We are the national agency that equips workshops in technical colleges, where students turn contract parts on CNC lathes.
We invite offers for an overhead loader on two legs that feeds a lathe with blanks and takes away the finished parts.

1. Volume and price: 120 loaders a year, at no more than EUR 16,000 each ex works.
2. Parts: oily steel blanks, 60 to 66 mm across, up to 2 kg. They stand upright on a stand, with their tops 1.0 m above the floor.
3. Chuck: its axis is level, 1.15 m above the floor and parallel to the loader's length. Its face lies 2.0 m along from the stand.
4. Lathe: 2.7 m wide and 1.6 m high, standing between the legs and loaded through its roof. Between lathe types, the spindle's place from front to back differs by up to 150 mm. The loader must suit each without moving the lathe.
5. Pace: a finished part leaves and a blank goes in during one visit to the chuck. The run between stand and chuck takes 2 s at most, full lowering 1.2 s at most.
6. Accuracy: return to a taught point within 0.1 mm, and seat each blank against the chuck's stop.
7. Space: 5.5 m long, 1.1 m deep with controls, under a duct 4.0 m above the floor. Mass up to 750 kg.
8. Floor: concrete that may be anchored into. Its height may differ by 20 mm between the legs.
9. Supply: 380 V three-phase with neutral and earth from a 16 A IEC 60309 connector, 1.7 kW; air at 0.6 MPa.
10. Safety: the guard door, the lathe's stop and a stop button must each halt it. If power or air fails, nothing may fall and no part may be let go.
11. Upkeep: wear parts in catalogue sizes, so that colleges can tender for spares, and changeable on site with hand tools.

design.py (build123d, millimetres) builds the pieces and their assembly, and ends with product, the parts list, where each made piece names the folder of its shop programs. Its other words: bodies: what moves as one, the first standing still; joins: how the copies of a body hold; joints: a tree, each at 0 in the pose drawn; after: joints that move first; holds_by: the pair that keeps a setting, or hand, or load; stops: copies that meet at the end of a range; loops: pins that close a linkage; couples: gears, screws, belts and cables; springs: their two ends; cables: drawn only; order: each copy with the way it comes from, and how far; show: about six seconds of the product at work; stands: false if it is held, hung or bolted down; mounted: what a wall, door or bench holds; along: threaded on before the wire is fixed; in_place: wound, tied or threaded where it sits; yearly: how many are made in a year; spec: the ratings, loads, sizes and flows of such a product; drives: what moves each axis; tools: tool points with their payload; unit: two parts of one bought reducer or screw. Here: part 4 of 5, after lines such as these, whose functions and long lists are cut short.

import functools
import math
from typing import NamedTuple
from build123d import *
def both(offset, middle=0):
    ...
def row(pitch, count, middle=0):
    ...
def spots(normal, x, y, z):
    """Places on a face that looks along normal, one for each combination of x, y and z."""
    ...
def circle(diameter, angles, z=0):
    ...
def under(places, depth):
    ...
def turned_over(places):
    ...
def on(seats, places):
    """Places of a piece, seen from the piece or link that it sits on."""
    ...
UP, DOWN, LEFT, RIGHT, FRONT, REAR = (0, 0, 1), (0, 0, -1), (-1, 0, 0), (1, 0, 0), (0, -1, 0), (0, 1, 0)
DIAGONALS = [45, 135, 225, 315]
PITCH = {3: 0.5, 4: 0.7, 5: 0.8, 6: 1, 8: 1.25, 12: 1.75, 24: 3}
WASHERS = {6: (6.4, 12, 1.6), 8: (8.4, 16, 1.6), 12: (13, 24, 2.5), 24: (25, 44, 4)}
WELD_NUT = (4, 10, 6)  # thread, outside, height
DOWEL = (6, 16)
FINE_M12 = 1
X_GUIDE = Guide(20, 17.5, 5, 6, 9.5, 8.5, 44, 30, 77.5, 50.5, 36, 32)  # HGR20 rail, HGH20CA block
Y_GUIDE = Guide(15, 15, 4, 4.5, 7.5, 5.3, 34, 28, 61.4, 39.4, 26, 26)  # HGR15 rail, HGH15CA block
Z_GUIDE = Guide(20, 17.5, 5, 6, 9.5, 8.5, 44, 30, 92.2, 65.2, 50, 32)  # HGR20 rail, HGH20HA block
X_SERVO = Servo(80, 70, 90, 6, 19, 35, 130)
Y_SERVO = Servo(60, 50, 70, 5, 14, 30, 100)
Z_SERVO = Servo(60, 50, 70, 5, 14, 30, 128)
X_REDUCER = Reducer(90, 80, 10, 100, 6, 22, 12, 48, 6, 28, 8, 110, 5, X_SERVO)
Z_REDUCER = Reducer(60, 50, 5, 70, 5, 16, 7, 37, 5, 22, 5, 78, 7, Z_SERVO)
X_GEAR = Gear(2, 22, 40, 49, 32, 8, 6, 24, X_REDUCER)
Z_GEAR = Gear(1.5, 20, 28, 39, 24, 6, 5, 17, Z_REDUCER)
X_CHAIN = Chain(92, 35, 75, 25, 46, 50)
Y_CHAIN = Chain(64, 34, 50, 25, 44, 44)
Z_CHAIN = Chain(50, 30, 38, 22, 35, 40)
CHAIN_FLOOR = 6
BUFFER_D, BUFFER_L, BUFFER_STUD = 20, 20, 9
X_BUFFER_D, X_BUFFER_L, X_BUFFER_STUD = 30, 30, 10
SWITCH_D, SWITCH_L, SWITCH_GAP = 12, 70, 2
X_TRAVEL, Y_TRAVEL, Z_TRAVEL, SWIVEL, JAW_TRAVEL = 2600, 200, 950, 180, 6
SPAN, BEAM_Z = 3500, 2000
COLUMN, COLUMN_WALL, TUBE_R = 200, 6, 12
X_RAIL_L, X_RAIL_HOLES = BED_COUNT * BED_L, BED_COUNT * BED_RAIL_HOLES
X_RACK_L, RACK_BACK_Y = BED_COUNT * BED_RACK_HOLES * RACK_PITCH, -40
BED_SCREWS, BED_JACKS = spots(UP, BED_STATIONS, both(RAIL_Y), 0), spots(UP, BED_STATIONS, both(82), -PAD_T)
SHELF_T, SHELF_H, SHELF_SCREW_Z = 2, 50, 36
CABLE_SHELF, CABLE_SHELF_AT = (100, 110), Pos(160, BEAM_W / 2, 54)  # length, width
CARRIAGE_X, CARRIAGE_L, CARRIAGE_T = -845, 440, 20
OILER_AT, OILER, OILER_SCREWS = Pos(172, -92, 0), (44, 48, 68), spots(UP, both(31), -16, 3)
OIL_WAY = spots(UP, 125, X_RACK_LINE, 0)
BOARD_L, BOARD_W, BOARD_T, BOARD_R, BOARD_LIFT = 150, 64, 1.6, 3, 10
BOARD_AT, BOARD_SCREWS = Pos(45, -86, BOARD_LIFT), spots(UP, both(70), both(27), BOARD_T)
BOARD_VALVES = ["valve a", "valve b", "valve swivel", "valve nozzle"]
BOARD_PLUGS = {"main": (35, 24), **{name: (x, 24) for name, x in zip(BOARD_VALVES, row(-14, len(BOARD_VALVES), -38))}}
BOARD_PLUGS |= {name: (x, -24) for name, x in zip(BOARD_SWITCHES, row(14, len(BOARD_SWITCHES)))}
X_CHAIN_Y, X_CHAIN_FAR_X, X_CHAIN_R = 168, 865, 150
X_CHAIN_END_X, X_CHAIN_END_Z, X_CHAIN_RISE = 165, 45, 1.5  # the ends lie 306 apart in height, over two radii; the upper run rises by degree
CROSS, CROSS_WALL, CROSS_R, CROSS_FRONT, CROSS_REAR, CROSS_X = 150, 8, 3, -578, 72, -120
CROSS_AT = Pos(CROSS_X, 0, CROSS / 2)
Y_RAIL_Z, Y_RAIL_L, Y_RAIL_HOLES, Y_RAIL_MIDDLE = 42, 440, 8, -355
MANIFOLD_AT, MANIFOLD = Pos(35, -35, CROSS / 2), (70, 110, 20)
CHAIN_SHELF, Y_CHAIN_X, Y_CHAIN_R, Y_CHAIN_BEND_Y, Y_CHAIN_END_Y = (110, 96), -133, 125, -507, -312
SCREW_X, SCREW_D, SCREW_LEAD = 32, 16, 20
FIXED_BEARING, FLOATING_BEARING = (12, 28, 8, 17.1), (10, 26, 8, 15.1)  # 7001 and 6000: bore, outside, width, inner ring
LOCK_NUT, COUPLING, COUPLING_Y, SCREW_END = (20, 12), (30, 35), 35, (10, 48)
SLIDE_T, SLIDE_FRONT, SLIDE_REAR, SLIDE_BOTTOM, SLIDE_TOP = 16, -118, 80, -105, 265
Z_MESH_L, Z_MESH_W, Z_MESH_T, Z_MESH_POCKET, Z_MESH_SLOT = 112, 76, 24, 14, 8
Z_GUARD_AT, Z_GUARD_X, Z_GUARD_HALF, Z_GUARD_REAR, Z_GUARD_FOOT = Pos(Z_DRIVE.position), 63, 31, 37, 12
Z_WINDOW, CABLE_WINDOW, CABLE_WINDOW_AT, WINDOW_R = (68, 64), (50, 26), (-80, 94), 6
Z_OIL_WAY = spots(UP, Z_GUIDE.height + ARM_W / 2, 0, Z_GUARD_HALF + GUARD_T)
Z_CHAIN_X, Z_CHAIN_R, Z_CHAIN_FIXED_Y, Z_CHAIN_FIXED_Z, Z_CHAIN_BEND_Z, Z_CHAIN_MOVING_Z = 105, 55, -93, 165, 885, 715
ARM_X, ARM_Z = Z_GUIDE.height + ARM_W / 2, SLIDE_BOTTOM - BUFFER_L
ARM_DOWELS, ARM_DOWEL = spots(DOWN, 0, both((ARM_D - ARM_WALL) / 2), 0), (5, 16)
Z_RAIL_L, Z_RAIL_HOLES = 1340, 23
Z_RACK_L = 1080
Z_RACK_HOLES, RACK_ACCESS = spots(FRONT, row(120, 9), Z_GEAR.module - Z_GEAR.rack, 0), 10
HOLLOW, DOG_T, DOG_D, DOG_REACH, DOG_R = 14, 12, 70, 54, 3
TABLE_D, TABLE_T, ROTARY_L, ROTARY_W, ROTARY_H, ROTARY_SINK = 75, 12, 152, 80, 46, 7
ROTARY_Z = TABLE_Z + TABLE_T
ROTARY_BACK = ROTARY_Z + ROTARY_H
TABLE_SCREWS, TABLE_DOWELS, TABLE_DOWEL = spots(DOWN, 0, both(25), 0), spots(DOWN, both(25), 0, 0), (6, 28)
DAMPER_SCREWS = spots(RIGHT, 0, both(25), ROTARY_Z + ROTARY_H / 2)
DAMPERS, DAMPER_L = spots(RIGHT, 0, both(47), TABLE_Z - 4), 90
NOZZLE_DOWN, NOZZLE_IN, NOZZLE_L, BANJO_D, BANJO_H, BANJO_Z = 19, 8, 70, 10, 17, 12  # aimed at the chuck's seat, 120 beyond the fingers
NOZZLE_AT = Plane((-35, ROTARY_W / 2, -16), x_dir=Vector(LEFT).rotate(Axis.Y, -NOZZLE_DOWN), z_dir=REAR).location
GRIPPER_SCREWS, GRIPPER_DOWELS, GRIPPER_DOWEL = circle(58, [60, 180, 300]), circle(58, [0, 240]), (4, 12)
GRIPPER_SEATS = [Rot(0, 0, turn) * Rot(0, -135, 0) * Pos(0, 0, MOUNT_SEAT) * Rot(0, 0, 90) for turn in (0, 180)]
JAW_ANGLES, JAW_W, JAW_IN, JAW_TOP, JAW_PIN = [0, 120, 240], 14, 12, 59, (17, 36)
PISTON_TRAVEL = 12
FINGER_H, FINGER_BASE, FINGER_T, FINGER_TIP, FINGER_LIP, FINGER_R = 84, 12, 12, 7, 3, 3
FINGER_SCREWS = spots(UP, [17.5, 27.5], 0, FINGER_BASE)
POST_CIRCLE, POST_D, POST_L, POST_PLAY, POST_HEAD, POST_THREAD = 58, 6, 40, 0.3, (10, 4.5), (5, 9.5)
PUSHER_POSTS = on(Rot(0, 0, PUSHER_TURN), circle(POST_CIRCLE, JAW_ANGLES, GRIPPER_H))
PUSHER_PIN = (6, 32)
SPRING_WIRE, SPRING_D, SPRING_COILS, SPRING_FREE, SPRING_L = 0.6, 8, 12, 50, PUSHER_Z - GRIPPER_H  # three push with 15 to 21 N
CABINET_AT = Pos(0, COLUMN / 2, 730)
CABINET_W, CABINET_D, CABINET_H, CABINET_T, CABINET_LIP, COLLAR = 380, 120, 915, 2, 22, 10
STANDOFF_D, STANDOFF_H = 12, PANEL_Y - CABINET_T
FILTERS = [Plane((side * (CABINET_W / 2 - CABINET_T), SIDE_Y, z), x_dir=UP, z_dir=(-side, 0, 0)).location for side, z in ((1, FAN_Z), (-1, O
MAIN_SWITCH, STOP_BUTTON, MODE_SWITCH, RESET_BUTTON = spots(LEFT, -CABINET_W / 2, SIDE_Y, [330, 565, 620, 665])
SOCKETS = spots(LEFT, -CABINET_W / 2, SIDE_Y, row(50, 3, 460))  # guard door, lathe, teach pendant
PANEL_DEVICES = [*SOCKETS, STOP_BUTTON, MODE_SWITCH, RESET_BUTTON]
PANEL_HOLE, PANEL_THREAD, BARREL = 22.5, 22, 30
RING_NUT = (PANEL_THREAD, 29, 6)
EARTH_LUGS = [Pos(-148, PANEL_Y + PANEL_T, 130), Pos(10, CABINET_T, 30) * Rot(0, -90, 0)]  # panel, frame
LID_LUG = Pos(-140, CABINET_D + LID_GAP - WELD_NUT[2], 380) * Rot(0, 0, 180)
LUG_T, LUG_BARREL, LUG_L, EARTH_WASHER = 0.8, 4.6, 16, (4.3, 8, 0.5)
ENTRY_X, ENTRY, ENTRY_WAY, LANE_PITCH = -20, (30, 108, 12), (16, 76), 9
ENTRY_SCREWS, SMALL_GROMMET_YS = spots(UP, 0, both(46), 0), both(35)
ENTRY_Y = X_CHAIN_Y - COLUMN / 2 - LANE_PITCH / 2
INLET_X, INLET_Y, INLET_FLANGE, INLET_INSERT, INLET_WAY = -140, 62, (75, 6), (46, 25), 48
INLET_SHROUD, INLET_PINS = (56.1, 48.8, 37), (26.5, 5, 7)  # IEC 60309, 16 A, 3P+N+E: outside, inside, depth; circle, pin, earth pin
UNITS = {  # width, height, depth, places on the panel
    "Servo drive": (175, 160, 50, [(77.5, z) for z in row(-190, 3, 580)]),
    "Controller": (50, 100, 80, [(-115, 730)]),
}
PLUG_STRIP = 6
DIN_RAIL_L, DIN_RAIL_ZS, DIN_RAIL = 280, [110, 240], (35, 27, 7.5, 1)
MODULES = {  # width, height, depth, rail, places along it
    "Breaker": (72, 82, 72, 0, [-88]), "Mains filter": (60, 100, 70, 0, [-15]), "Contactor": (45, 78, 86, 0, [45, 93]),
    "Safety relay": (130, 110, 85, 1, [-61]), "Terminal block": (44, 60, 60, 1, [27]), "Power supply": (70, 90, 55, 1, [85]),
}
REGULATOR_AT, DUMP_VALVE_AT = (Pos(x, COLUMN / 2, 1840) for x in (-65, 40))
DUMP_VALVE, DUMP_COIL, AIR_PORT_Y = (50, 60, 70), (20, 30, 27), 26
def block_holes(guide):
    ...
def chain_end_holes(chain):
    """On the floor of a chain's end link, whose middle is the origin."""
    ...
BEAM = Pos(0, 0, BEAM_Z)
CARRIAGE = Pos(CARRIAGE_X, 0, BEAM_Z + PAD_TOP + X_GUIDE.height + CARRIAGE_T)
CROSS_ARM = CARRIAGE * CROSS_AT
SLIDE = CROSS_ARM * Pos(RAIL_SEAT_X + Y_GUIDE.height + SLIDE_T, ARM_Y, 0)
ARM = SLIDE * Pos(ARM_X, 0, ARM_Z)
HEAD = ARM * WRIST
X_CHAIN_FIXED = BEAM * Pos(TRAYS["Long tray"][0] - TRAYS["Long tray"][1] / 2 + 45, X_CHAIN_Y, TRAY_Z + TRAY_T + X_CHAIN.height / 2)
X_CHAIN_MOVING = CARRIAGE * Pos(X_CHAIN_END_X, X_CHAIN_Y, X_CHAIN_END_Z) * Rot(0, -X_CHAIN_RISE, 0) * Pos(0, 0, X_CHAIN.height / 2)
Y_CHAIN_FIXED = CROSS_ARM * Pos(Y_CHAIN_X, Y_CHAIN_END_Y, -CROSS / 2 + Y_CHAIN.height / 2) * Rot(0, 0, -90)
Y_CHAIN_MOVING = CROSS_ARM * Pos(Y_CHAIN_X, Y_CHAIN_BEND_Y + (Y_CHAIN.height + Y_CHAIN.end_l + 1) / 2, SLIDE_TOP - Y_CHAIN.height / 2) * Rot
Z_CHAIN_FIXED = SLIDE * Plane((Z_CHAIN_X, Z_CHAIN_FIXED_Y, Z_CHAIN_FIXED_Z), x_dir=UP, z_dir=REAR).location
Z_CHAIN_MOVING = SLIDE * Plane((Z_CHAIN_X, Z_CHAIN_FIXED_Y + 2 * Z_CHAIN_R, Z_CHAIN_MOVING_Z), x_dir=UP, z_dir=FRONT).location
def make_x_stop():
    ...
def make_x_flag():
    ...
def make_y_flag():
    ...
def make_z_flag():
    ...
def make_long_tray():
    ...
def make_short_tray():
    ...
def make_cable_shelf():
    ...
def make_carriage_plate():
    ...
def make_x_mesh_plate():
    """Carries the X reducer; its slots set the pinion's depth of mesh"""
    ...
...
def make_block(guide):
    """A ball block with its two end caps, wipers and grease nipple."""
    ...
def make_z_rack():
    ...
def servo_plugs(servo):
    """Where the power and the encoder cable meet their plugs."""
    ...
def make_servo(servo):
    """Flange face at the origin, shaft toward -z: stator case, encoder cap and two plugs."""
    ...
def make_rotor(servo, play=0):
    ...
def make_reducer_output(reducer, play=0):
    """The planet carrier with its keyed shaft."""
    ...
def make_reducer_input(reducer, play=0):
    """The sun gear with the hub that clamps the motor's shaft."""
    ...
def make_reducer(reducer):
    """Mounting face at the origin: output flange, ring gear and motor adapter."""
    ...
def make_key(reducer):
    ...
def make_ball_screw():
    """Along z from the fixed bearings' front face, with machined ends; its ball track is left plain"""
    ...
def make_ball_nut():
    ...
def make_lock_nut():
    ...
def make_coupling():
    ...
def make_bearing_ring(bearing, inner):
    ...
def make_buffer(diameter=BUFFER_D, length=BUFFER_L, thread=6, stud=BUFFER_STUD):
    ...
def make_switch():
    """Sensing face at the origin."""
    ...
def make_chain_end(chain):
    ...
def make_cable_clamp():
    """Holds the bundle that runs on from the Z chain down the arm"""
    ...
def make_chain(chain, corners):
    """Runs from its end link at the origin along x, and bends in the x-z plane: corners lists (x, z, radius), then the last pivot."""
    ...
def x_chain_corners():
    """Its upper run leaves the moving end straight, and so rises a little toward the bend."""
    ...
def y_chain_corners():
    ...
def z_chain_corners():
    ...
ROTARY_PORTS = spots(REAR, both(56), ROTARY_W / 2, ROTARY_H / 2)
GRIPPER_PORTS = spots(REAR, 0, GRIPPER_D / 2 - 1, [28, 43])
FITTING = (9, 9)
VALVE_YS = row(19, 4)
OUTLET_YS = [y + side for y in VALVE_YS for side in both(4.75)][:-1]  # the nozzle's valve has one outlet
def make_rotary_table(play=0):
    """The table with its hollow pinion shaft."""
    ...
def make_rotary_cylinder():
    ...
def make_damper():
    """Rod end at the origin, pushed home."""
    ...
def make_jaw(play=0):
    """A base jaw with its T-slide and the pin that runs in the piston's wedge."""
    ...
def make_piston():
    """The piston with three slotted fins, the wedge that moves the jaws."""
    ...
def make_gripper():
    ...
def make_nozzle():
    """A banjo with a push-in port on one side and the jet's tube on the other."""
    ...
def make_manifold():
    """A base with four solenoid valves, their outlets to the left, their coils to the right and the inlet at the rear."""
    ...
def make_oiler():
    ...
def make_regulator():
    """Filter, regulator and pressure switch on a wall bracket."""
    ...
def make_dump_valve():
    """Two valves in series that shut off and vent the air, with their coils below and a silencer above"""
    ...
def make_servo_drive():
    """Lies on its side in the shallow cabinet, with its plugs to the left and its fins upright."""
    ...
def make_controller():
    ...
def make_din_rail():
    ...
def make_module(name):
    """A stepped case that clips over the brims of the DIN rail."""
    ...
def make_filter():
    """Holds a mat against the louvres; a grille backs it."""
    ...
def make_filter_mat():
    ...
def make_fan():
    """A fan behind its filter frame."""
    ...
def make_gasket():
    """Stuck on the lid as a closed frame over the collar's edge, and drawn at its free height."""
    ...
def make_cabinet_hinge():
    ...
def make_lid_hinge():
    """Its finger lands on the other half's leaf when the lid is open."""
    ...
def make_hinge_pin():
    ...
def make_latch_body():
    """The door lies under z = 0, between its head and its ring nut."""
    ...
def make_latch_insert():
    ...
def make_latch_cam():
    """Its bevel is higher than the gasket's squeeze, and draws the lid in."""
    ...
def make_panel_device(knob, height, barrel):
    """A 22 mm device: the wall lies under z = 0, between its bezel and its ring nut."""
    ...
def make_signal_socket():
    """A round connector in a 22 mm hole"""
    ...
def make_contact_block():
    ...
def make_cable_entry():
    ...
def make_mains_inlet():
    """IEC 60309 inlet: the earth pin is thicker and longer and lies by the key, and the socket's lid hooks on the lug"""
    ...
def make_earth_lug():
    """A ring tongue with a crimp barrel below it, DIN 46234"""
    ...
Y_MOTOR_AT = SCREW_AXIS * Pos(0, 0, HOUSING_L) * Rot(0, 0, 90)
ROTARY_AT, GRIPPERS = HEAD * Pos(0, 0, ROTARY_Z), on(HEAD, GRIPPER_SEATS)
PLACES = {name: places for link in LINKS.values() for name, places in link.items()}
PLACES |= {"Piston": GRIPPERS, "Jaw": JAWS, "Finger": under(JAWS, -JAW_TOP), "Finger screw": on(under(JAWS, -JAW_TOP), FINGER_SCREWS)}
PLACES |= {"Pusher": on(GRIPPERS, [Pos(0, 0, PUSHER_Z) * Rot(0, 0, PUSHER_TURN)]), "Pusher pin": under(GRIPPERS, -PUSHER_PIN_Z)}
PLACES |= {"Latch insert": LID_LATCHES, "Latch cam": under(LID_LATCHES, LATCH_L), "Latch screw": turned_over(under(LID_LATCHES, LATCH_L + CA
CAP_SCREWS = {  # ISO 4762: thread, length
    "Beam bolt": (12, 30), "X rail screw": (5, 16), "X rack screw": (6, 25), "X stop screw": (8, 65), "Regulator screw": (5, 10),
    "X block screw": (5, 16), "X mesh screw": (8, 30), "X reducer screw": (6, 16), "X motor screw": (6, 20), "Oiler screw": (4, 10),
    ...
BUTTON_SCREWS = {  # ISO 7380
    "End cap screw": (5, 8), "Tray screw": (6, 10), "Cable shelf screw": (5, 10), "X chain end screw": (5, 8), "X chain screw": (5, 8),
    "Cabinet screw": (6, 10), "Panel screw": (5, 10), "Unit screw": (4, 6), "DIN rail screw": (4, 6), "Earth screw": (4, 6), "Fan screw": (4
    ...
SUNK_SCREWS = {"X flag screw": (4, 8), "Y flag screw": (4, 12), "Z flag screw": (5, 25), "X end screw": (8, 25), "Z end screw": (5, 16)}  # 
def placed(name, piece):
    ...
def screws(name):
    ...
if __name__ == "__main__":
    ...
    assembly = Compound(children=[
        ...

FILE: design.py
        *screws("X rack screw"),  # X rack screw
        *placed("X stop", make_x_stop()),  # X stop
        *screws("X stop screw"),  # X stop screw
        *placed("X buffer", make_buffer(X_BUFFER_D, X_BUFFER_L, 8, X_BUFFER_STUD)),  # X buffer
        *placed("X flag", make_x_flag()),  # X flag
        *screws("X flag screw"),  # X flag screw
        *placed("Long tray", make_long_tray()),  # Long tray
        *placed("Short tray", make_short_tray()),  # Short tray
        *screws("Tray screw"),  # Tray screw
        *placed("Cable shelf", make_cable_shelf()),  # Cable shelf
        *screws("Cable shelf screw"),  # Cable shelf screw
        *placed("X chain end", make_chain_end(X_CHAIN)),  # X chain end
        *screws("X chain end screw"),  # X chain end screw
        *placed("Regulator", make_regulator()),  # Regulator
        *placed("Dump valve", make_dump_valve()),  # Dump valve
        *screws("Regulator screw"),  # Regulator screw
        *placed("Cabinet", make_cabinet()),  # Cabinet
        *placed("Cabinet end", make_cabinet_end()),  # Cabinet end
        *placed("Cabinet floor", make_cabinet_floor()),  # Cabinet floor
        *placed("Lip strip", make_lip_strip()),  # Lip strip
        *placed("Cabinet hinge", make_cabinet_hinge()),  # Cabinet hinge
        *screws("Cabinet screw"),  # Cabinet screw
        *placed("Panel standoff", make_ring(5, STANDOFF_D, STANDOFF_H)),  # Panel standoff
        *placed("Mounting panel", make_mounting_panel()),  # Mounting panel
        *screws("Panel screw"),  # Panel screw
        *placed("Servo drive", make_servo_drive()),  # Servo drive
        *placed("Controller", make_controller()),  # Controller
        *screws("Unit screw"),  # Unit screw
        *placed("DIN rail", make_din_rail()),  # DIN rail
        *screws("DIN rail screw"),  # DIN rail screw
        *placed("Breaker", make_module("Breaker")),  # Breaker
        *placed("Mains filter", make_module("Mains filter")),  # Mains filter
        *placed("Contactor", make_module("Contactor")),  # Contactor
        *placed("Safety relay", make_module("Safety relay")),  # Safety relay
        *placed("Terminal block", make_module("Terminal block")),  # Terminal block
        *placed("Power supply", make_module("Power supply")),  # Power supply
        *placed("Earth lug", make_earth_lug()),  # Earth lug
        *placed("Earth lock washer", make_ring(*EARTH_WASHER)),  # Earth lock washer
        *screws("Earth screw"),  # Earth screw
        *screws("Frame earth screw"),  # Frame earth screw
        *placed("Entry nut", make_ring(*WELD_NUT)),  # Entry nut
        *placed("Fan", make_fan()),  # Fan
        *placed("Outlet filter", make_filter()),  # Outlet filter
        *placed("Filter mat", make_filter_mat()),  # Filter mat
        *screws("Fan screw"),  # Fan screw
        *placed("Stop button", make_panel_device(40, 34, BARREL)),  # Stop button
        *placed("Mode switch", make_panel_device(24, 22, BARREL)),  # Mode switch
        *placed("Reset button", make_panel_device(24, 14, BARREL)),  # Reset button
        *placed("Signal socket", make_signal_socket()),  # Signal socket
        *placed("Ring nut", make_ring(*RING_NUT)),  # Ring nut
        *placed("Main switch", make_panel_device(34, 28, CABINET_T + 8)),  # Main switch
        *placed("Contact block", make_contact_block()),  # Contact block
        *placed("Cable entry", make_cable_entry()),  # Cable entry
        *placed("Mains inlet", make_mains_inlet()),  # Mains inlet
        *screws("Cable entry screw"),  # Cable entry screw
        *screws("Inlet screw"),  # Inlet screw
        *placed("Cabinet lid", make_cabinet_lid()),  # Cabinet lid
        *placed("Gasket", make_gasket()),  # Gasket
        *placed("Lid hinge", make_lid_hinge()),  # Lid hinge
        *placed("Hinge pin", make_hinge_pin()),  # Hinge pin
        *placed("Latch body", make_latch_body()),  # Latch body
        *placed("Latch nut", make_ring(*RING_NUT)),  # Latch nut
        *placed("Latch insert", make_latch_insert()),  # Latch insert
        *placed("Latch cam", make_latch_cam()),  # Latch cam
        *screws("Latch screw"),  # Latch screw
        *placed("Earth nut", make_ring(*WELD_NUT)),  # Earth nut
        *placed("Lid earth lug", make_earth_lug()),  # Lid earth lug
        *placed("Lid earth washer", make_ring(*EARTH_WASHER)),  # Lid earth washer
        *screws("Lid earth screw"),  # Lid earth screw
        *placed("X block", make_block(X_GUIDE)),  # X block
        *placed("Carriage plate", make_carriage_plate()),  # Carriage plate
        *placed("X datum pin", make_dowel(*DOWEL)),  # X datum pin
        *screws("X block screw"),  # X block screw
        *placed("X guard", make_x_guard()),  # X guard
        *screws("X guard screw"),  # X guard screw
        *placed("X mesh plate", make_x_mesh_plate()),  # X mesh plate
        *placed("X mesh washer", make_ring(*WASHERS[8])),  # X mesh washer
        *screws("X mesh screw"),  # X mesh screw
        *screws("X reducer screw"),  # X reducer screw
        *placed("X reducer", make_reducer(X_REDUCER)),  # X reducer
        *placed("X motor", make_servo(X_SERVO)),  # X motor
        *screws("X motor screw"),  # X motor screw
        *placed("X switch", make_switch()),  # X switch
        *placed("X switch nut", make_nut(12)),  # X switch nut
        *placed("Oiler", make_oiler()),  # Oiler
        *screws("Oiler screw"),  # Oiler screw
        *placed("Board spacer", make_board_spacer()),  # Board spacer
        *placed("Junction board", make_junction_board()),  # Junction board
        *screws("Board screw"),  # Board screw
        *placed("X chain bracket", make_x_chain_bracket()),  # X chain bracket
        *screws("X bracket screw"),  # X bracket screw
        *placed("X chain", make_chain(X_CHAIN, x_chain_corners())),  # X chain
        *screws("X chain screw"),  # X chain screw
        *placed("Hood", make_hood()),  # Hood
        *placed("Hood left end", make_hood_left_end()),  # Hood left end
        *placed("Hood right end", make_hood_right_end()),  # Hood right end
        *screws("Hood screw"),  # Hood screw
        *placed("Cross arm", make_cross_arm()),  # Cross arm
        *screws("Cross arm screw"),  # Cross arm screw
        *placed("Cross arm dowel", make_dowel(*DOWEL)),  # Cross arm dowel
        *placed("Y rail", make_rail(Y_GUIDE, Y_RAIL_L, Y_RAIL_HOLES)),  # Y rail
        *screws("Y rail screw"),  # Y rail screw
        *placed("Y buffer block", make_buffer_block()),  # Y buffer block
        *screws("Y buffer block screw"),  # Y buffer block screw
        *placed("Y buffer", make_buffer()),  # Y buffer
        *placed("Y switch", make_switch()),  # Y switch
        *placed("Y switch nut", make_nut(12)),  # Y switch nut
        *placed("Nose plate", make_nose_plate()),  # Nose plate
        *screws("Nose screw"),  # Nose screw
        *placed("Bearing housing", make_bearing_housing()),  # Bearing housing
        *screws("Housing screw"),  # Housing screw
        *placed("Fixed bearing outer ring", make_bearing_ring(FIXED_BEARING, inner=False)),  # Fixed bearing outer ring
        *placed("Floating bearing outer ring", make_bearing_ring(FLOATING_BEARING, inner=False)),  # Floating bearing outer ring
        *placed("Bearing cap", make_bearing_cap()),  # Bearing cap
        *screws("Bearing cap screw"),  # Bearing cap screw
        *placed("Y motor", make_servo(Y_SERVO)),  # Y motor
        *screws("Y motor screw"),  # Y motor screw
        *placed("Valve manifold", make_manifold()),  # Valve manifold
        *screws("Manifold screw"),  # Manifold screw
        *placed("Chain shelf", make_chain_shelf()),  # Chain shelf
        *screws("Chain shelf screw"),  # Chain shelf screw
        *placed("Y chain", make_chain(Y_CHAIN, y_chain_corners())),  # Y chain
        *screws("Y chain screw"),  # Y chain screw
        *placed("X rotor", make_rotor(X_SERVO)),  # X rotor
        *placed("X reducer input", make_reducer_input(X_REDUCER)),  # X reducer input
        *placed("X reducer output", make_reducer_output(X_REDUCER)),  # X reducer output
        *placed("X key", make_key(X_REDUCER)),  # X key
        *placed("X pinion", make_x_pinion()),  # X pinion
        *placed("X end washer", make_x_end_washer()),  # X end washer
        *screws("X end screw"),  # X end screw
        *placed("Ball screw", make_ball_screw()),  # Ball screw
        *placed("Fixed bearing inner ring", make_bearing_ring(FIXED_BEARING, inner=True)),  # Fixed bearing inner ring
        *placed("Floating bearing inner ring", make_bearing_ring(FLOATING_BEARING, inner=True)),  # Floating bearing inner ring
        *placed("Lock nut", make_lock_nut()),  # Lock nut
        *placed("Coupling", make_coupling()),  # Coupling
        *placed("Y rotor", make_rotor(Y_SERVO)),  # Y rotor
        *placed("Y block", make_block(Y_GUIDE)),  # Y block
        *placed("Slide plate", make_slide_plate()),  # Slide plate
        *placed("Y datum pin", make_dowel(*DOWEL)),  # Y datum pin
        *placed("Z datum pin", make_dowel(*DOWEL)),  # Z datum pin
        *screws("Y block screw"),  # Y block screw
        *placed("Nut bracket", make_nut_bracket()),  # Nut bracket
        *placed("Tongue spacer", make_tongue_spacer()),  # Tongue spacer
        *placed("Y flag", make_y_flag()),  # Y flag
        *screws("Y flag screw"),  # Y flag screw
        *placed("Ball nut", make_ball_nut()),  # Ball nut
        *screws("Ball nut screw"),  # Ball nut screw
        *screws("Tongue screw"),  # Tongue screw
        *placed("Z block", make_block(Z_GUIDE)),  # Z block
        *screws("Z block screw"),  # Z block screw
        *placed("Z buffer block", make_buffer_block()),  # Z buffer block
        *screws("Z buffer block screw"),  # Z buffer block screw
        *placed("Z buffer", make_buffer()),  # Z buffer
        *placed("Z mesh plate", make_z_mesh_plate()),  # Z mesh plate
        *placed("Z mesh washer", make_ring(*WASHERS[6])),  # Z mesh washer
        *screws("Z mesh screw"),  # Z mesh screw
        *screws("Z reducer screw"),  # Z reducer screw
        *placed("Z reducer", make_reducer(Z_REDUCER)),  # Z reducer
        *placed("Z motor", make_servo(Z_SERVO)),  # Z motor
        *screws("Z motor screw"),  # Z motor screw
        *placed("Z switch", make_switch()),  # Z switch
        *placed("Z switch nut", make_nut(12)),  # Z switch nut
        *placed("Y chain bracket", make_y_chain_bracket()),  # Y chain bracket
        *screws("Y bracket screw"),  # Y bracket screw
        *placed("Y chain end", make_chain_end(Y_CHAIN)),  # Y chain end
        *screws("Y chain end screw"),  # Y chain end screw
        *placed("Z chain bracket", make_z_chain_bracket()),  # Z chain bracket
        *screws("Z bracket screw"),  # Z bracket screw
        *placed("Z chain", make_chain(Z_CHAIN, z_chain_corners())),  # Z chain
        *screws("Z chain screw"),  # Z chain screw
        *placed("Z cover", make_z_cover()),  # Z cover
        *screws("Z cover screw"),  # Z cover screw
        *placed("Cover stay", make_cover_stay()),  # Cover stay
        *placed("Stay nut", make_ring(*WELD_NUT)),  # Stay nut
        *screws("Stay screw"),  # Stay screw
        *placed("Z guard", make_z_guard()),  # Z guard
        *screws("Z guard screw"),  # Z guard screw
        *placed("Z rotor", make_rotor(Z_SERVO)),  # Z rotor
        *placed("Z reducer input", make_reducer_input(Z_REDUCER)),  # Z reducer input
        *placed("Z reducer output", make_reducer_output(Z_REDUCER)),  # Z reducer output
        *placed("Z key", make_key(Z_REDUCER)),  # Z key
        *placed("Z pinion", make_z_pinion()),  # Z pinion
        *placed("Z end washer", make_z_end_washer()),  # Z end washer
        *screws("Z end screw"),  # Z end screw
        *placed("Arm", make_arm()),  # Arm
        *placed("Z rail", make_rail(Z_GUIDE, Z_RAIL_L, Z_RAIL_HOLES)),  # Z rail
        *screws("Z rail screw"),  # Z rail screw
        *placed("Z rack", make_z_rack()),  # Z rack
        *screws("Z rack screw"),  # Z rack screw
        *placed("Z flag", make_z_flag()),  # Z flag
        *screws("Z flag screw"),  # Z flag screw
        *placed("Top plate", make_top_plate()),  # Top plate
        *screws("Top plate screw"),  # Top plate screw
        *placed("Arm chain bracket", make_arm_chain_bracket()),  # Arm chain bracket
        *screws("Arm bracket screw"),  # Arm bracket screw
        *placed("Z chain end", make_chain_end(Z_CHAIN)),  # Z chain end
        *screws("Z chain end screw"),  # Z chain end screw
        *placed("Cable clamp", make_cable_clamp()),  # Cable clamp
        *screws("Cable clamp screw"),  # Cable clamp screw
        *placed("Wrist adapter", make_wrist_adapter()),  # Wrist adapter
        *placed("Arm dowel", make_dowel(*ARM_DOWEL)),  # Arm dowel
        *screws("Adapter screw"),  # Adapter screw
        *placed("Air nozzle", make_nozzle()),  # Air nozzle
        *placed("Rotary cylinder", make_rotary_cylinder()),  # Rotary cylinder
        *screws("Rotary screw"),  # Rotary screw
        *placed("Rotary dowel", make_dowel(*DOWEL)),  # Rotary dowel
        *placed("Damper plate", make_damper_plate()),  # Damper plate
        *screws("Damper plate screw"),  # Damper plate screw
        *placed("Damper", make_damper()),  # Damper
        *placed("Damper nut", make_nut(12)),  # Damper nut
        *placed("Rotary table", make_rotary_table()),  # Rotary table
        *placed("Dog", make_dog()),  # Dog
        *placed("Table dowel", make_dowel(*TABLE_DOWEL)),  # Table dowel
        *placed("Twin mount", make_twin_mount()),  # Twin mount
        *screws("Table screw"),  # Table screw
        *placed("Gripper", make_gripper()),  # Gripper
        *placed("Gripper dowel", make_dowel(*GRIPPER_DOWEL)),  # Gripper dowel
        *screws("Gripper screw"),  # Gripper screw
        *placed("Piston", make_piston()),  # Piston
        *placed("Jaw", make_jaw()),  # Jaw
        *placed("Finger", make_finger()),  # Finger
        *screws("Finger screw"),  # Finger screw
        *placed("Pusher", make_pusher()),  # Pusher
        *placed("Pusher pin", make_dowel(*PUSHER_PIN)),  # Pusher pin
        *placed("Pusher screw", make_shoulder_screw()),  # Pusher screw
        *placed("Pusher spring", make_pusher_spring()),  # Pusher spring
    ])


# ---- Cables and air tubes ----
def point_on(body, link):
    return lambda x, y, z, radius=None: (body, (link * Pos(x, y, z)).position, radius)


cabinet, beam, carriage, cross = point_on("frame", CABINET_AT), point_on("frame", BEAM), point_on("carriage", CARRIAGE), point_on("carriage", CROSS_ARM)
slide, arm, head, swivel = point_on("slide", SLIDE), point_on("arm", ARM), point_on("arm", HEAD), point_on("swivel", HEAD)
lid = point_on("lid", CABINET_AT)


def cable(diameter, *points, finish="black rubber"):
    """Straight from corner to corner; a corner that names no radius bends at 3.2 diameters."""
    ways = [(b[1] - a[1]).normalized() for a, b in zip(points, points[1:])]
    through = [[points[0][0], points[0][1], ways[0]]]
    for (body, at, radius), way_in, way_out in zip(points[1:], ways, ways[1:]):
        cut = (radius or 3.2 * diameter) * math.tan(math.radians(way_in.get_angle(way_out)) / 2)
        for place, way in ((at - way_in * cut, way_in), (at + way_out * cut, way_out)):
            if (place - through[-1][1]).length > 1:
                through.append([body, place, way])
    body, end, _ = points[-1]
    return {"d": diameter, "finish": finish, "through": [*(point for point in through if (point[1] - end).length > 1), [body, end, ways[-1]]]}

def up_x_chain(lane):
    """From behind the column's head, over the shelf, through the X chain and into the hood."""
    y = X_LANES[lane]
    fixed, moving = point_on("frame", X_CHAIN_FIXED), point_on("carriage", X_CHAIN_MOVING)
    high, low = CABLE_SHELF_AT.position.Z + SHELF_T + 4.5, X_CHAIN_FIXED.position.Z - BEAM_Z
    *bends, last = x_chain_corners()
    inside = [fixed(X_CHAIN.end_l / 2, y - X_CHAIN_Y, 0), moving(last[0], y - X_CHAIN_Y, last[1]), *(moving(x, y - X_CHAIN_Y, z, r) for x, z, r in bends[::-1]), moving(-X_CHAIN.end_l / 2, y - X_CHAIN_Y, 0)]
    return [beam(ENTRY_X, y, high, 60), beam(250, y, high, 60), beam(385, y, low, 60), *inside, carriage(hood_lane(lane), y, HOOD_LEVEL)]


def hood_lane(lane):
    return 112 - 11 * lane


def round_chain(own, other, corners, across, inward):
    (far, _, radius), (_, width, _), last = corners
    return [own(0, across, inward), own(far - inward, across, inward, radius - inward), own(far - inward, across, width - inward, radius - inward), own(last[0] - 10, across, width - inward), other]


def through_y_chain(y, z, across, inward):
    """From over the cross arm, out of the hood's left end, down and through the Y chain."""
    x, drop, low = Y_CHAIN_X + across, -150 - inward, Y_CHAIN.height / 2 - CROSS / 2 + inward
    end = point_on("slide", Y_CHAIN_MOVING)(0, -across, inward)
    return [cross(x, y, z), cross(x, drop, z), cross(x, drop, low), *round_chain(point_on("carriage", Y_CHAIN_FIXED), end, y_chain_corners(), across, inward)]


def after_y_chain(y, across, inward, z=None):
    return slide((SLIDE.inverse() * Y_CHAIN_MOVING).position.X + across, y, SLIDE_TOP - Y_CHAIN.height / 2 - inward if z is None else z)


def down_the_arm(lane, across, inward):
    """From the Y chain through the slide plate's window and the Z chain, and down the arm's side."""
    sideways, lift = row(7, 5)[lane % 5], both(4.5, 0.5)[lane // 5]
    y, z = Z_CHAIN_FIXED_Y + lift, CABLE_WINDOW_AT[1] - 0.6 * sideways
    end = point_on("arm", Z_CHAIN_MOVING)(0, -sideways, lift)
    under_motor = [after_y_chain(12 - inward, across, inward), after_y_chain(12 - inward, across, inward, z), after_y_chain(y, across, inward, z), slide(Z_CHAIN_X + sideways, y, z)]
    return [*under_motor, *round_chain(point_on("slide", Z_CHAIN_FIXED), end, z_chain_corners(), sideways, lift), arm(Z_CHAIN_X - ARM_X + sideways, Z_CHAIN_FIXED_Y + 2 * Z_CHAIN_R - lift, 110)]


def through_swivel(angle, gripper, port):
    """Through the hollow shaft, where it twists with the table, to a gripper."""
    x, y, _ = circle(HOLLOW - 5, [angle])[0].position
    end = GRIPPER_SEATS[gripper] * Pos(port)
    meets = end.position.Z - abs(end.position.X)
    return [head(x, y, ROTARY_BACK + 125), head(x, y, ROTARY_BACK), swivel(x, y, MOUNT_BOTTOM), swivel(x, y, meets, 12), swivel(*end.position)]


def from_board(plug, height):
    x, y = (BOARD_AT * Pos(*BOARD_PLUGS[plug])).position.X, (BOARD_AT * Pos(*BOARD_PLUGS[plug])).position.Y
    return [carriage(x, y, BOARD_LIFT + BOARD_T), carriage(x, y, height)]


def up_to_entry(x, y):
    return [cabinet(x, y, CABINET_H - 57), cabinet(ENTRY_X, y, CABINET_H - 19)]


def from_drive(lane, drive, plug):
    """From a drive's motor or encoder plug, up its left side to the cable entry."""
    y, own_y = (X_LANES[k] - COLUMN / 2 for k in (lane, plug))
    z, riser = DRIVE_ZS[drive] - 30 + 50 * plug, -50 - 12 * drive
    across = [cabinet(riser, own_y, z + 50), cabinet(riser, y, z + 130)] if drive else []
    return [cabinet(DRIVE_PLUGS_X, own_y, z), cabinet(riser, own_y, z), *across, *up_to_entry(riser, y)]


def servo_cables():
    found = []
    for plug, diameter in enumerate((7, 6)):
        x, y, z = (CARRIAGE.inverse() * PLACES["X motor"][0] * Pos(servo_plugs(X_SERVO)[plug])).position
        rise = [carriage(hood_lane(plug), 90 + 10 * plug, HOOD_LEVEL), carriage(hood_lane(plug), 100, z), carriage(x, 100, z), carriage(x, y, z)]
        found.append(cable(diameter, *from_drive(plug, 0, plug), *up_x_chain(plug), *rise))
        x, y, z = (CARRIAGE.inverse() * Y_MOTOR_AT * Pos(servo_plugs(Y_SERVO)[plug])).position
        behind, beside = 84 + 9 * plug, x - 34 + 10 * plug
        found.append(cable(diameter, *from_drive(3 + plug, 1, plug), *up_x_chain(3 + plug), carriage(hood_lane(3 + plug), behind, HOOD_LEVEL), carriage(beside, behind + 12, z), carriage(beside, y, z), carriage(x, y, z)))
        x, y, z = (SLIDE.inverse() * PLACES["Z motor"][0] * Pos(servo_plugs(Z_SERVO)[plug])).position
        across, over, behind = -19 + 9 * plug, 58 - 10 * plug, 56 - 10 * plug
        rise = [carriage(hood_lane(5 + plug), 92 - 9 * plug, HOOD_LEVEL), carriage(hood_lane(5 + plug), 92 - 9 * plug, LEAD_LEVEL), carriage(-50, 92 - 9 * plug, LEAD_LEVEL), carriage(-110, over, LEAD_LEVEL)]
        turn = [after_y_chain(behind, across, -5), slide(x, behind, SLIDE_TOP - Y_CHAIN.height / 2 + 5), slide(x, behind, z), slide(x, y, z)]
        found.append(cable(diameter, *from_drive(5 + plug, 2, plug), *up_x_chain(5 + plug), *rise, *through_y_chain(over, LEAD_LEVEL - CROSS / 2, across, -5), *turn))
    return found


def switch_leads():
    (x, z), main = UNITS["Controller"][3][0], (BOARD_AT * Pos(*BOARD_PLUGS["main"])).position
    from_controller = lambda y: [cabinet(x, y, z + UNITS["Controller"][1] / 2), *up_to_entry(x, y)]
    to_board = [carriage(hood_lane(2), main.Y + 40, HOOD_LEVEL), carriage(main.X, main.Y, HOOD_LEVEL), carriage(main.X, main.Y, BOARD_LIFT + BOARD_T)]
    found = [cable(8, *from_controller(X_LANES[2] - COLUMN / 2), *up_x_chain(2), *to_board)]
    near, far = (ENTRY_Y + y for y in SMALL_GROMMET_YS)
    pressure = (CABINET_AT.inverse() * REGULATOR_AT * Pos(20, 0, -14)).position
    found.append(cable(4, *from_controller(near), cabinet(ENTRY_X, near, pressure.Z), cabinet(pressure.X, near, pressure.Z)))
    coil = (CABINET_AT.inverse() * DUMP_VALVE_AT * Pos(-DUMP_VALVE[0] / 4, DUMP_VALVE[1] / 2, -DUMP_VALVE[2] / 2 - DUMP_COIL[2])).position
    inside = [cabinet(-84, 48, SAFETY_TOP), cabinet(-84, 48, 700), cabinet(-84, far, 800), *up_to_entry(-84, far)]
    found.append(cable(4, *inside, cabinet(ENTRY_X, far, coil.Z - 80), cabinet(coil.X, far, coil.Z - 60), cabinet(coil.X, coil.Y, coil.Z - 30), cabinet(*coil)))
    for name, switch in zip(("x left", "x right"), PLACES["X switch"]):
        x, y, z = (CARRIAGE.inverse() * switch * Pos(0, 0, SWITCH_L)).position
        found.append(cable(4, *from_board(name, 90), carriage(x, y, 90), carriage(x, y, z)))
    for k, (name, switch) in enumerate(zip(("y front", "y rear"), PLACES["Y switch"])):
        tail, level, drop, x = (CROSS_ARM.inverse() * switch * Pos(0, 0, SWITCH_L)).position, LEAD_LEVEL - 8 - 6 * k, -176 + 6 * k, -121 + 6 * k
        down = [cross(-106, y, level - CROSS / 2) for y in (-104, drop)]
        found.append(cable(4, *from_board(name, level), *down, cross(x, drop, 0), cross(x, tail.Y, 0), cross(*tail)))
    for name, y in zip(BOARD_VALVES, VALVE_YS):
        coil = CROSS_AT * MANIFOLD_AT * Pos(MANIFOLD[0] / 2 + 20, y, MANIFOLD[2] + 13)
        found.append(cable(3, *from_board(name, coil.position.Z), carriage(*(coil * Pos(14, 0, 0)).position), carriage(*coil.position)))
    up, down = ((SLIDE.inverse() * switch * Pos(0, 0, SWITCH_L)).position for switch in PLACES["Z switch"])
    to_switch = lambda tail, across: [after_y_chain(tail.Y, across, -5), after_y_chain(tail.Y, across, -5, tail.Z), slide(*tail)]
    ends = {
        "arm up": to_switch(up, -2),
        "swivel": [*down_the_arm(0, 4, -5), arm(40, 66, 30), head(0, 66, ROTARY_BACK - 9), head(0, ROTARY_W / 2 - 3, ROTARY_BACK - 9)],
        "grip a": [*down_the_arm(1, 10, -5), *through_swivel(90, 0, (15, 31.6, 36))],
        "grip b": [*down_the_arm(2, 16, -5), *through_swivel(270, 1, (15, 31.6, 36))],
        "arm down": to_switch(down, 22),
    }
    for k, (name, end) in enumerate(ends.items()):
        y = -78 - 5 * k
        found.append(cable(4, *from_board(name, LEAD_LEVEL), carriage(-55, y, LEAD_LEVEL), *through_y_chain(y, LEAD_LEVEL - CROSS / 2, 6 * k - 2, -5), *end))
    return found


def air_tubes():
    inlet = (CROSS_AT * MANIFOLD_AT * Pos(20, MANIFOLD[1] / 2 + FITTING[1], MANIFOLD[2] / 2)).position
    regulator, dump = point_on("frame", REGULATOR_AT), point_on("frame", DUMP_VALVE_AT)
    lane = X_LANES[7] - COLUMN / 2
    supply = [dump(0, DUMP_VALVE[1] + FITTING[1], 0), dump(0, lane, 0), dump(0, lane, 60), dump(ENTRY_X - DUMP_VALVE_AT.position.X, lane, 130)]
    rise = [carriage(hood_lane(7), 105, HOOD_LEVEL), carriage(hood_lane(7), 105, inlet.Z), carriage(inlet.X, 105, inlet.Z), carriage(*inlet)]
    found = [cable(8, regulator(20 + FITTING[1], AIR_PORT_Y, 0), dump(-DUMP_VALVE[0] / 2 - FITTING[1], AIR_PORT_Y, 0)), cable(8, *supply, *up_x_chain(7), *rise)]
    ports = [[arm(50, 74, 20), head(port.position.X, 74, ROTARY_Z + port.position.Z), head(port.position.X, ROTARY_W / 2 + FITTING[1], ROTARY_Z + port.position.Z)] for port in ROTARY_PORTS]
    grips = [through_swivel(angle, k // 2, GRIPPER_PORTS[k % 2].position + Vector(0, FITTING[1], 0)) for k, angle in enumerate((150, 210, 330, 30))]
    port, behind = ((NOZZLE_AT * Pos(x, 0, BANJO_Z)).position for x in (-FITTING[1], -90))
    blast = [arm(behind.X, behind.Y, 60), arm(*behind), arm(*port)]
    outlets = [MANIFOLD_AT * Pos(-MANIFOLD[0] / 2 - FITTING[1], y, MANIFOLD[2] / 2) for y in OUTLET_YS]
    for k, (start, end, across) in enumerate(zip(outlets, [*grips, *ports, blast], TUBE_LANES)):
        found.append(cable(4, cross(*start.position), *through_y_chain(start.position.Y, start.position.Z, across, 5), *down_the_arm(3 + k, across, 5), *end))
    return found


def oil_lines():
    """Each ends just over the teeth that it feeds: the X rack and the Z pinion."""
    near, far = ((OILER_AT * Pos(x, OILER[1] / 2, 28)).position for x in both(12))
    rack, pinion = OIL_WAY[0].position, (Z_GUARD_AT * Z_OIL_WAY[0]).position
    to_rack = [carriage(*near), carriage(near.X, rack.Y, near.Z), carriage(rack.X, rack.Y, near.Z), carriage(rack.X, rack.Y, -CARRIAGE_T - 4)]
    level, across, over = CROSS + MANIFOLD[2] / 2, TUBE_LANES[-1], SLIDE_TOP + 9
    to_chain = [carriage(*far), carriage(far.X, -48, far.Z), carriage(far.X, -48, level), carriage(130, -97, level), *through_y_chain(-97, level - CROSS / 2, across, 5)]
    to_pinion = [after_y_chain(7, across, 5), after_y_chain(7, across, 5, over), slide(-60, 7, over), slide(-25, -38, over), slide(10, -38, over), slide(pinion.X, pinion.Y, over), slide(pinion.X, pinion.Y, pinion.Z - 5)]
    return [cable(4, *to_rack, finish="clear"), cable(4, *to_chain, *to_pinion, finish="clear")]


def cabinet_wires():
    barrel, inlet, under_drives = BARREL - CABINET_W / 2, INLET_INSERT[1] - CABINET_T, [z - UNITS["Servo drive"][1] / 2 for z in DRIVE_ZS]
    block, controller = MAIN_SWITCH.position.Z - 16, UNITS["Controller"][3][0][1] - UNITS["Controller"][1] / 2
    devices = dict(zip(("guard door", "lathe's stop", "pendant's stop and enabling switch", "stop button", "mode switch", "reset button"), (place.position.Z for place in PANEL_DEVICES)))
    wires = {
        "inlet to main switch": (8, (INLET_X, 66, inlet), (INLET_X, 66, 70), (-167, 66, 140), (-167, 66, block)),
        "main switch to breaker": (6, (-154, 52, block), (-154, 52, 172), (-105, 52, 172), (-105, 52, 151)),
        "breaker to filter": (6, (-70, 45, 69), (-70, 45, 38), (-28, 45, 38), (-28, 45, 60)),
        "filter to first contactor": (6, (0, 52, 160), (0, 52, 180), (40, 52, 180), (40, 52, 149)),
        "first to second contactor": (6, (50, 45, 71), (50, 45, 45), (90, 45, 45), (90, 45, 71)),
        **{f"second contactor to drive {k}": (5, (x, 68, 149), (x, 68, 170), (x, 82, 205), (x, 82, z - 18), (x, 45, z - 18), (x, 45, z)) for k, (x, z) in enumerate(zip(row(12, 3, 93), under_drives))},
        "filter to 24 V supply": (4, (10, 42, 160), (10, 42, 175), (70, 42, 175), (70, 42, 195)),
        "24 V supply to terminals": (4, (62, 30, 285), (62, 30, 300), (35, 30, 300), (35, 30, 270)),
        "terminals to controller": (4, (12, 26, 270), (12, 26, 303), (-100, 26, 303), (-100, 26, controller)),
        "terminals to safety relay": (3, (12, 34, 210), (12, 34, 172), (-10, 34, 172), (-10, 34, 185)),
        **{f"terminals to fan {pole}": (2, (44, y, 210), (44, y, 190), (143, y, 190)) for pole, y in (("plus", 27), ("minus", 31))},
        **{f"{name} to safety relay": (4, (barrel, 70, z), (6 * k - 122, 70, z), (6 * k - 122, 70, SAFETY_TOP)) for k, (name, z) in enumerate(devices.items())},
        **{f"{name} to controller": (5, (barrel, 58, socket.position.Z), (x, 58, socket.position.Z), (x, 58, controller)) for name, socket, x in zip(("lathe", "pendant"), SOCKETS[1:], (-128, -136))},
        "safety relay's stop signal to controller": (3, (-110, 42, SAFETY_TOP), (-110, 42, controller)),
        "safety relay's 24 V to the valve outputs": (3, (-118, 34, SAFETY_TOP), (-118, 34, controller)),
        **{f"safety relay to STO of drive {k}": (4, (5 * k - 40, 58, SAFETY_TOP), (5 * k - 40, 58, z + 55), (DRIVE_PLUGS_X, 58, z + 55)) for k, z in enumerate(DRIVE_ZS)},
        "safety relay to first contactor's coil and mirror contact": (4, (-20, 68, 185), (-20, 68, 170), (45, 68, 170), (45, 68, 149)),
        "safety relay to second contactor's coil and mirror contact": (4, (-28, 61, 185), (-28, 61, 168), (100, 61, 168), (100, 61, 149)),
        "brake's 24 V, terminals to first contactor": (3, (28, 26, 210), (28, 26, 149)),
        "brake's 24 V, first to second contactor": (3, (58, 26, 71), (58, 26, 55), (80, 26, 55), (80, 26, 71)),
        "brake's 24 V, second contactor to Z drive": (3, (104, 40, 149), (104, 40, 172), (126, 40, 172), (126, 40, 290), (112, 40, 297), (112, 40, under_drives[2])),
        "controller to X drive": (5, (-90, 26, 715), (DRIVE_PLUGS_X, 26, 715)),
        **{f"bus from drive {k} to the next": (4, (20, 30, z), (20, 30, z - 30)) for k, z in enumerate(under_drives[:2])},
    }
    panel, frame, door = ((lug * Pos(0, LUG_BARREL / 2 + 0.2, -LUG_L)).position for lug in (*EARTH_LUGS, LID_LUG))
    pin = INLET_Y - INLET_PINS[0] / 2
    earths = {
        "inlet to panel": [cabinet(*p) for p in ((INLET_X, pin, inlet), (INLET_X, pin, 60), (panel.X, panel.Y, 95), panel)],
        "earth terminal to frame": [cabinet(*p) for p in ((19, 26, 210), (19, 26, 50), (19, 60, 15), (55, 60, 15), (55, 30, frame.Z), (55, frame.Y, frame.Z), frame)],
        "earth terminal to lid": [*(cabinet(*p) for p in ((19, 48, 210), (19, 48, 195), (19, 106, 195), (-150, 106, 195), (-150, 106, 60))), lid(door.X + 20, door.Y, 60), lid(door.X, door.Y, 300), lid(*door)],
    }
    live = [cable(diameter, *(cabinet(*p) for p in points), finish="grey plastic") for diameter, *points in wires.values()]
    return live + [cable(3, *points, finish="green plastic") for points in earths.values()]


X_LANES, HOOD_LEVEL, LEAD_LEVEL = row(LANE_PITCH, 8, X_CHAIN_Y), X_CHAIN_END_Z + X_CHAIN.height / 2, 180
TUBE_LANES = row(-6, 8)
DRIVE_ZS, DRIVE_PLUGS_X = [z for _, z in UNITS["Servo drive"][3]], UNITS["Servo drive"][3][0][0] - UNITS["Servo drive"][0] / 2 - PLUG_STRIP
SAFETY_TOP = DIN_RAIL_ZS[1] + MODULES["Safety relay"][1] / 2


# ---- The product ----
def copies(name):
    return [f"{name}-{k + 1}" for k in range(len(PLACES[name]))]


def axis_of(place, way=UP):
    return [round(v, 6) for v in (place * Pos(way)).position - place.position]


def made(name, material, finish, folder=None):
    return {name: {"folder": folder or name.lower().replace(" ", "_"), "material": material, "finish": finish}}


def thread(places, diameter, depth, male=False, pitch=None):
    return [{"male": male, "d": diameter, "pitch": pitch or PITCH[diameter], "from": p.position, "to": (p * Pos(0, 0, -depth)).position} for p in places]


def bought(name, kind, material, finish, grams, threads=None):
    return {name: {"bought": kind, "material": material, "finish": finish, "grams": grams, **({"threads": threads} if threads else {})}}


def standard(kind, *names, finish=None):
    return {name: {"bought": kind, **({"finish": finish} if finish else {})} for name in names}


def drive_pieces(axis, gear, motor_kind, motor_grams, reducer_grams):
    reducer, motor = gear.reducer, gear.reducer.motor
    kind = f"planetary reducer {reducer.flange} mm, {reducer.ratio}:1, with clamp hub"
    flanges = thread(circle(motor.circle, DIAGONALS, reducer.length), motor.screw, 14) + thread(turned_over(circle(reducer.circle, DIAGONALS)), reducer.screw, 13)
    return {
        **bought(f"{axis} motor", motor_kind, "aluminium", "black paint", 0.75 * motor_grams),
        **bought(f"{axis} rotor", motor_kind, "steel", "steel", 0.25 * motor_grams),
        **bought(f"{axis} reducer", kind, "steel", "aluminium", 0.65 * reducer_grams, flanges),
        **bought(f"{axis} reducer output", kind, "steel", "steel", 0.25 * reducer_grams, thread(spots(DOWN, 0, 0, -reducer.reach), reducer.end_screw, 2.5 * reducer.end_screw)),
        **bought(f"{axis} reducer input", kind, "steel", "steel", 0.1 * reducer_grams),
        **bought(f"{axis} key", f"parallel key DIN 6885 A {reducer.key}x{reducer.key}x{reducer.key_l}", "steel", "steel", round(reducer.key**2 * reducer.key_l / 130)),
        **made(f"{axis} pinion", "case-hardening steel 16MnCr5", "steel"),
        **made(f"{axis} end washer", "steel C45", "blackened steel"),
    }


def chain_pieces(axis, chain, radius, grams):
    kind, ends = f"cable chain {chain.inner_h} x {chain.inner_w} R{radius}, end links with brass M5 inserts and strain relief", thread(chain_end_holes(chain), 5, CHAIN_FLOOR)
    return bought(f"{axis} chain", kind, "PA6-GF30", "black plastic", grams, ends) | bought(f"{axis} chain end", kind, "PA6-GF30", "black plastic", 50, ends)


def put(names, way, travel):
    return [{"put": copies(names) if isinstance(names, str) else names, "from": way, "travel": travel}]


def one_by_one(name, way, travel, part=slice(None)):
    return [step for copy in copies(name)[part] for step in put([copy], way, travel)]


def fit(*names, travel=None, part=slice(None)):
    """Screws, nuts, washers and pins go in along their own axes."""
    steps = []
    for name in names:
        ways = {}
        for copy, place in list(zip(copies(name), PLACES[name]))[part]:
            ways.setdefault(tuple(axis_of(place)), []).append(copy)
        length = (CAP_SCREWS | BUTTON_SCREWS | SUNK_SCREWS).get(name, (0, 20))[1]
        steps += [step for way, some in ways.items() for step in put(some, way, travel or length + 15)]
    return steps


def fit_between_ribs(name, travel):
    """In from the column's side, then along its own axis."""
    side = lambda place: math.copysign(200, (place.position.X + SPAN / 2) % SPAN - SPAN / 2)
    return [{"put": [copy for copy, place in zip(copies(name), PLACES[name]) if side(place) == x], "path": [[0, 0, travel], [x, 0, 0]]} for x in both(200)]


def aside(name, steps, way=None, travel=None, **words):
    """Built on the bench, then put in as one."""
    return [{"group": name, "steps": steps}, {"put": [f"@{name}"], **({"from": way, "travel": travel} if way else {}), **words}]


def column_steps(k, tube):
    four = slice(4 * k, 4 * k + 4)
    ribs = lambda name: [step for copy, place in list(zip(copies(name), PLACES[name]))[four] for step in put([copy], axis_of(place, RIGHT), 150)]
    steps = put([f"Foot plate-{k + 1}"], UP, 50) + put([tube], UP, 50) + put([f"Column cap-{k + 1}"], UP, 50) + ribs("Long gusset") + ribs("Short gusset") + ribs("Head flare")
    return aside(f"column {k + 1}", steps, UP, 120)


def column_welds(k, tube):
    four, foot, cap = slice(4 * k, 4 * k + 4), f"Foot plate-{k + 1}", f"Column cap-{k + 1}"
    ribs = [(rib, foot) for rib in copies("Long gusset")[four] + copies("Short gusset")[four]] + [(rib, cap) for rib in copies("Head flare")[four]]
    return [[tube, foot, "weld"], [tube, cap, "weld"], *([rib, other, "weld"] for rib, plate in ribs for other in (tube, plate))]


def drive_steps(axis, face):
    """Reducer, mesh plate and pinion, built on the bench."""
    back, out = axis_of(face), axis_of(face, DOWN)
    return [
        *put([f"{axis} reducer-1", f"{axis} reducer output-1", f"{axis} reducer input-1"], back, 50),
        *put(f"{axis} mesh plate", out, 80), *fit(f"{axis} reducer screw", f"{axis} key"),
        *put(f"{axis} pinion", out, 60), *fit(f"{axis} end washer", f"{axis} end screw"),
    ]


def motor_steps(axis):
    return put([f"{axis} motor-1", f"{axis} rotor-1"], axis_of(PLACES[f"{axis} motor"][0]), 50) + fit(f"{axis} motor screw", travel=140)


def bearing(name, k):
    return [f"{name} bearing inner ring-{k}", f"{name} bearing outer ring-{k}"]


def gripper_steps(k):
    way, jaws = axis_of(GRIPPERS[k]), slice(3 * k, 3 * k + 3)
    unit = [f"Gripper-{k + 1}", f"Piston-{k + 1}", *copies("Jaw")[jaws]]
    fingers = put(copies("Finger")[jaws], way, 30) + fit("Finger screw", travel=90, part=slice(6 * k, 6 * k + 6))
    pusher = aside(f"pusher {k + 1}", put([f"Pusher-{k + 1}"], way, 20) + put([f"Pusher pin-{k + 1}"], axis_of(GRIPPERS[k], DOWN), 20), way, 90)
    return put(unit, way, 40) + fit("Gripper screw", part=jaws) + fingers + put(copies("Pusher spring")[jaws], way, 90) + pusher + fit("Pusher screw", travel=100, part=jaws)


def bed_steps(k):
    jacks = len(BED_JACKS)
    return aside(f"bed {k + 1}", put([f"Guide bed-{k + 1}"], UP, 30) + fit("Jack screw", part=slice(jacks * k, jacks * (k + 1))), UP, 30)


def filter_steps(name, k):
    """In past the cabinet's lip, and then against the louvres."""
    inward = Vector(axis_of(FILTERS[k]))
    return aside(name.lower(), put(name, inward, 20) + put([f"Filter mat-{k + 1}"], -inward, 20), path=[list(inward * (CABINET_LIP - 0.5)), [0, CABINET_D, 0]])


def latch_steps(k):
    body, insert, nut, cam, screw = (f"Latch {part}-{k + 1}" for part in ("body", "insert", "nut", "cam", "screw"))
    return put([body, insert], REAR, 30) + [step for copy in (nut, cam, screw) for step in put([copy], FRONT, 30)]


def hinge(name, link, place):
    return {"name": name, "type": "hinge", "on": link, "moves": name, "at": place.position, "axis": axis_of(place)}


def jaw_name(k):
    return f"jaw {'ab'[k // 3]}{k % 3 + 1}"


STEEL, SHEET, ALUMINIUM, WHITE = "mild steel S235", "steel DC01", "aluminium 6061-T6", "#ecebe2 paint"
GRIPPER_KIND, ROTARY_KIND = "three-jaw gripper air cylinder, 50 mm bore, with magnetic switch and threads for a pusher", "air rotary cylinder, size 50, 180 degrees, hollow shaft, with two throttles and two magnetic switches"
SCREW_KIND, Y_MOTOR_KIND = f"ball screw {SCREW_D} x {SCREW_LEAD} with flange nut", "AC servo motor 220 V 400 W, 1.27 N m, absolute encoder"
BEARING_KIND, LATCH_KIND = "angular contact ball bearing 7001 AC, 12 x 28 x 8, sealed, one of a matched DF pair with light preload", "quarter-turn lock M22, 8 mm square key, with O-ring as seal and brake"
TO_HEAD = axis_of(HEAD, DOWN)
WEDGE = (-JAW_TRAVEL, 0, PISTON_TRAVEL)
LIP_EDGE = (CABINET_AT * Pos(CABINET_W / 2 - CABINET_LIP + 2 * CABINET_T, CABINET_D - CABINET_T, 0)).position  # where the latches' cams hook in
OUT_OF_MESH = Z_MESH_SLOT / 2 - 0.5  # the Z drive stands back in its slots while the arm is fed in

product = {
    "name": "Two-leg gantry loading robot",
    "yearly": 120,
    "pieces": {
        **{k: v for name in ("Floor plate", "Foot plate", "Column", "Cabinet column", "Long gusset", "Short gusset", "Head flare", "Column cap", "Beam seat", "Beam", "Beam end plate", "Guide bed", "Stop pad", "X stop") for k, v in made(name, STEEL, WHITE).items()},
        **{k: v for name in ("End cap", "Long tray", "Short tray", "Cable shelf", "Chain shelf", "X chain bracket", "Y chain bracket", "Z chain bracket", "Arm chain bracket", "Hood", "Hood left end", "Hood right end", "Z cover", "Cover stay", "X guard", "Z guard", "Cabinet", "Cabinet end", "Cabinet floor", "Lip strip", "Cabinet lid") for k, v in made(name, SHEET, WHITE).items()},
        **{k: v for name in ("Carriage plate", "X mesh plate", "Z mesh plate", "Slide plate", "Bearing housing", "Nut bracket", "Wrist adapter", "Twin mount") for k, v in made(name, ALUMINIUM, "aluminium").items()},
        **made("Cross arm", ALUMINIUM, WHITE), **made("Nose plate", ALUMINIUM, WHITE), **made("Arm", "aluminium 6063-T6", "aluminium"),
        **{k: v for axis in "XYZ" for k, v in made(f"{axis} flag", STEEL, "zinc steel").items()},
        **made("Tongue spacer", STEEL, "blackened steel"), **made("Pusher", ALUMINIUM, "aluminium"), **bought("Pusher spring", f"compression spring {SPRING_D} x {SPRING_FREE}, wire {SPRING_WIRE}, {SPRING_COILS} coils", "spring steel", "zinc steel", 1),
        **made("Y buffer block", STEEL, "zinc steel", "buffer_block"), **made("Z buffer block", STEEL, "zinc steel", "buffer_block"),
        **made("Top plate", STEEL, "zinc steel"), **made("Damper plate", STEEL, "blackened steel"), **made("Bearing cap", "steel C45", "blackened steel"),
        **made("Dog", "alloy steel 42CrMo4", "blackened steel"), **made("Finger", "alloy steel 42CrMo4", "blackened steel"),
        **made("Mounting panel", "galvanised steel DX51D", "zinc steel"), **made("Junction board", "FR4", "green plastic"),
        **drive_pieces("X", X_GEAR, "AC servo motor 220 V 750 W, 2.39 N m, absolute encoder", 2600, 3600),
        **drive_pieces("Z", Z_GEAR, "AC servo motor 220 V 400 W, 1.27 N m, absolute encoder, 24 V spring brake 1.6 N m", 1700, 1200),
        **bought("Y motor", Y_MOTOR_KIND, "aluminium", "black paint", 950), **bought("Y rotor", Y_MOTOR_KIND, "steel", "steel", 300),
        **bought("X rail", f"profile rail HGR20 x {X_RAIL_L}", "steel", "#4a4843 paint", 6760),
        **bought("Y rail", f"profile rail HGR15 x {Y_RAIL_L}", "steel", "#4a4843 paint", 640),
        **bought("Z rail", f"profile rail HGR20 x {Z_RAIL_L}", "steel", "#4a4843 paint", 2960),
        **bought("X block", "linear guide ball block HGH20CA", "steel", "steel", 300, thread(block_holes(X_GUIDE), 5, 6)),
        **bought("Y block", "linear guide ball block HGH15CA", "steel", "steel", 180, thread(block_holes(Y_GUIDE), 4, 5)),
        **bought("Z block", "linear guide ball block HGH20HA", "steel", "steel", 390, thread(block_holes(Z_GUIDE), 5, 6)),
        **bought("X rack", f"helical rack, module 2, 24 x 24 x {X_RACK_L}, hardened", "steel", "blackened steel", 12100),
        **bought("Z rack", f"helical rack, module 1.5, 17 x 17 x {Z_RACK_L}, hardened", "steel", "blackened steel", 2200, thread(Z_RACK_HOLES, 5, 10)),
        **bought("Ball screw", SCREW_KIND, "steel", "steel", 700, thread([Pos(0, 0, 2 * FIXED_BEARING[2] + LOCK_NUT[1] + 2)], 12, LOCK_NUT[1] + 4, True, FINE_M12)),
        **bought("Ball nut", SCREW_KIND, "steel", "steel", 220),
        **bought("Lock nut", "self-locking bearing nut M12x1", "steel", "blackened steel", 11, thread([Pos(0, 0, LOCK_NUT[1])], 12, LOCK_NUT[1], pitch=FINE_M12)),
        **bought("Coupling", "backlash-free jaw coupling 30 x 35 with clamp hubs, bores 10 and 14", "aluminium", "aluminium", 50),
        **bought("Fixed bearing inner ring", BEARING_KIND, "steel", "steel", 8), **bought("Fixed bearing outer ring", BEARING_KIND, "steel", "steel", 13),
        **standard("BEARING 6000", "Floating bearing inner ring", "Floating bearing outer ring"),
        **chain_pieces("X", X_CHAIN, X_CHAIN_R, 2200), **chain_pieces("Y", Y_CHAIN, Y_CHAIN_R, 550), **chain_pieces("Z", Z_CHAIN, Z_CHAIN_R, 560),
        **bought("X buffer", "polyurethane buffer 30 x 30 with M8 stud", "TPU", "#6b5a2a plastic", 35, thread([Pos()], 8, X_BUFFER_STUD, True)),
        **{k: v for axis in "YZ" for k, v in bought(f"{axis} buffer", "polyurethane buffer 20 x 20 with M6 stud", "TPU", "#6b5a2a plastic", 12, thread([Pos()], 6, BUFFER_STUD, True)).items()},
        **{k: v for axis in "XYZ" for k, v in bought(f"{axis} switch", "inductive proximity switch M12x1, flush, 4 mm range, 24 V NPN, normally closed", "brass", "chrome", 30, thread([Pos(0, 0, SWITCH_L - 8)], 12, SWITCH_L - 8, True, FINE_M12)).items()},
        **bought("Rotary cylinder", ROTARY_KIND, "aluminium", "aluminium", 1600, thread(on(Pos(ROTARY_L / 2, 0, -ROTARY_Z), DAMPER_SCREWS), 6, 12)),
        **bought("Rotary table", ROTARY_KIND, "aluminium", "aluminium", 400, thread(on(Pos(0, 0, -TABLE_T), TABLE_SCREWS), 8, 15)),
        **bought("Damper", "hydraulic shock absorber M12x1 with built-in end stop", "steel", "blackened steel", 55, thread([Pos(0, 0, DAMPER_L - 6)], 12, DAMPER_L - 11, True, FINE_M12)),
        **bought("Gripper", GRIPPER_KIND, "aluminium", "aluminium", 330, thread(PUSHER_POSTS, POST_THREAD[0], POST_THREAD[1] + 2)), **bought("Piston", GRIPPER_KIND, "steel", "steel", 90),
        **bought("Jaw", GRIPPER_KIND, "steel", "steel", 42, thread(under(FINGER_SCREWS, FINGER_BASE - JAW_TOP), 5, 7)),
        **bought("Pusher screw", f"shoulder screw {POST_D} x {POST_L}, M{POST_THREAD[0]}, ground", "steel", "steel", 13, thread([Pos()], *POST_THREAD, True)),
        **bought("Air nozzle", f"air nozzle, {NOZZLE_L} mm copper tube on an M5 push-in banjo", "brass", "brass", 16, thread([Pos()], 5, 5, True)),
        **bought("Valve manifold", "manifold with two 5/2 double-solenoid valves with pilot check valves, one 5/3 closed-centre valve and one 3/2 valve, coils 24 V 1 W", "aluminium", "grey plastic", 750),
        **bought("Regulator", "air filter regulator G1/4 with shut-off valve, gauge and pressure switch", "aluminium", "grey plastic", 380),
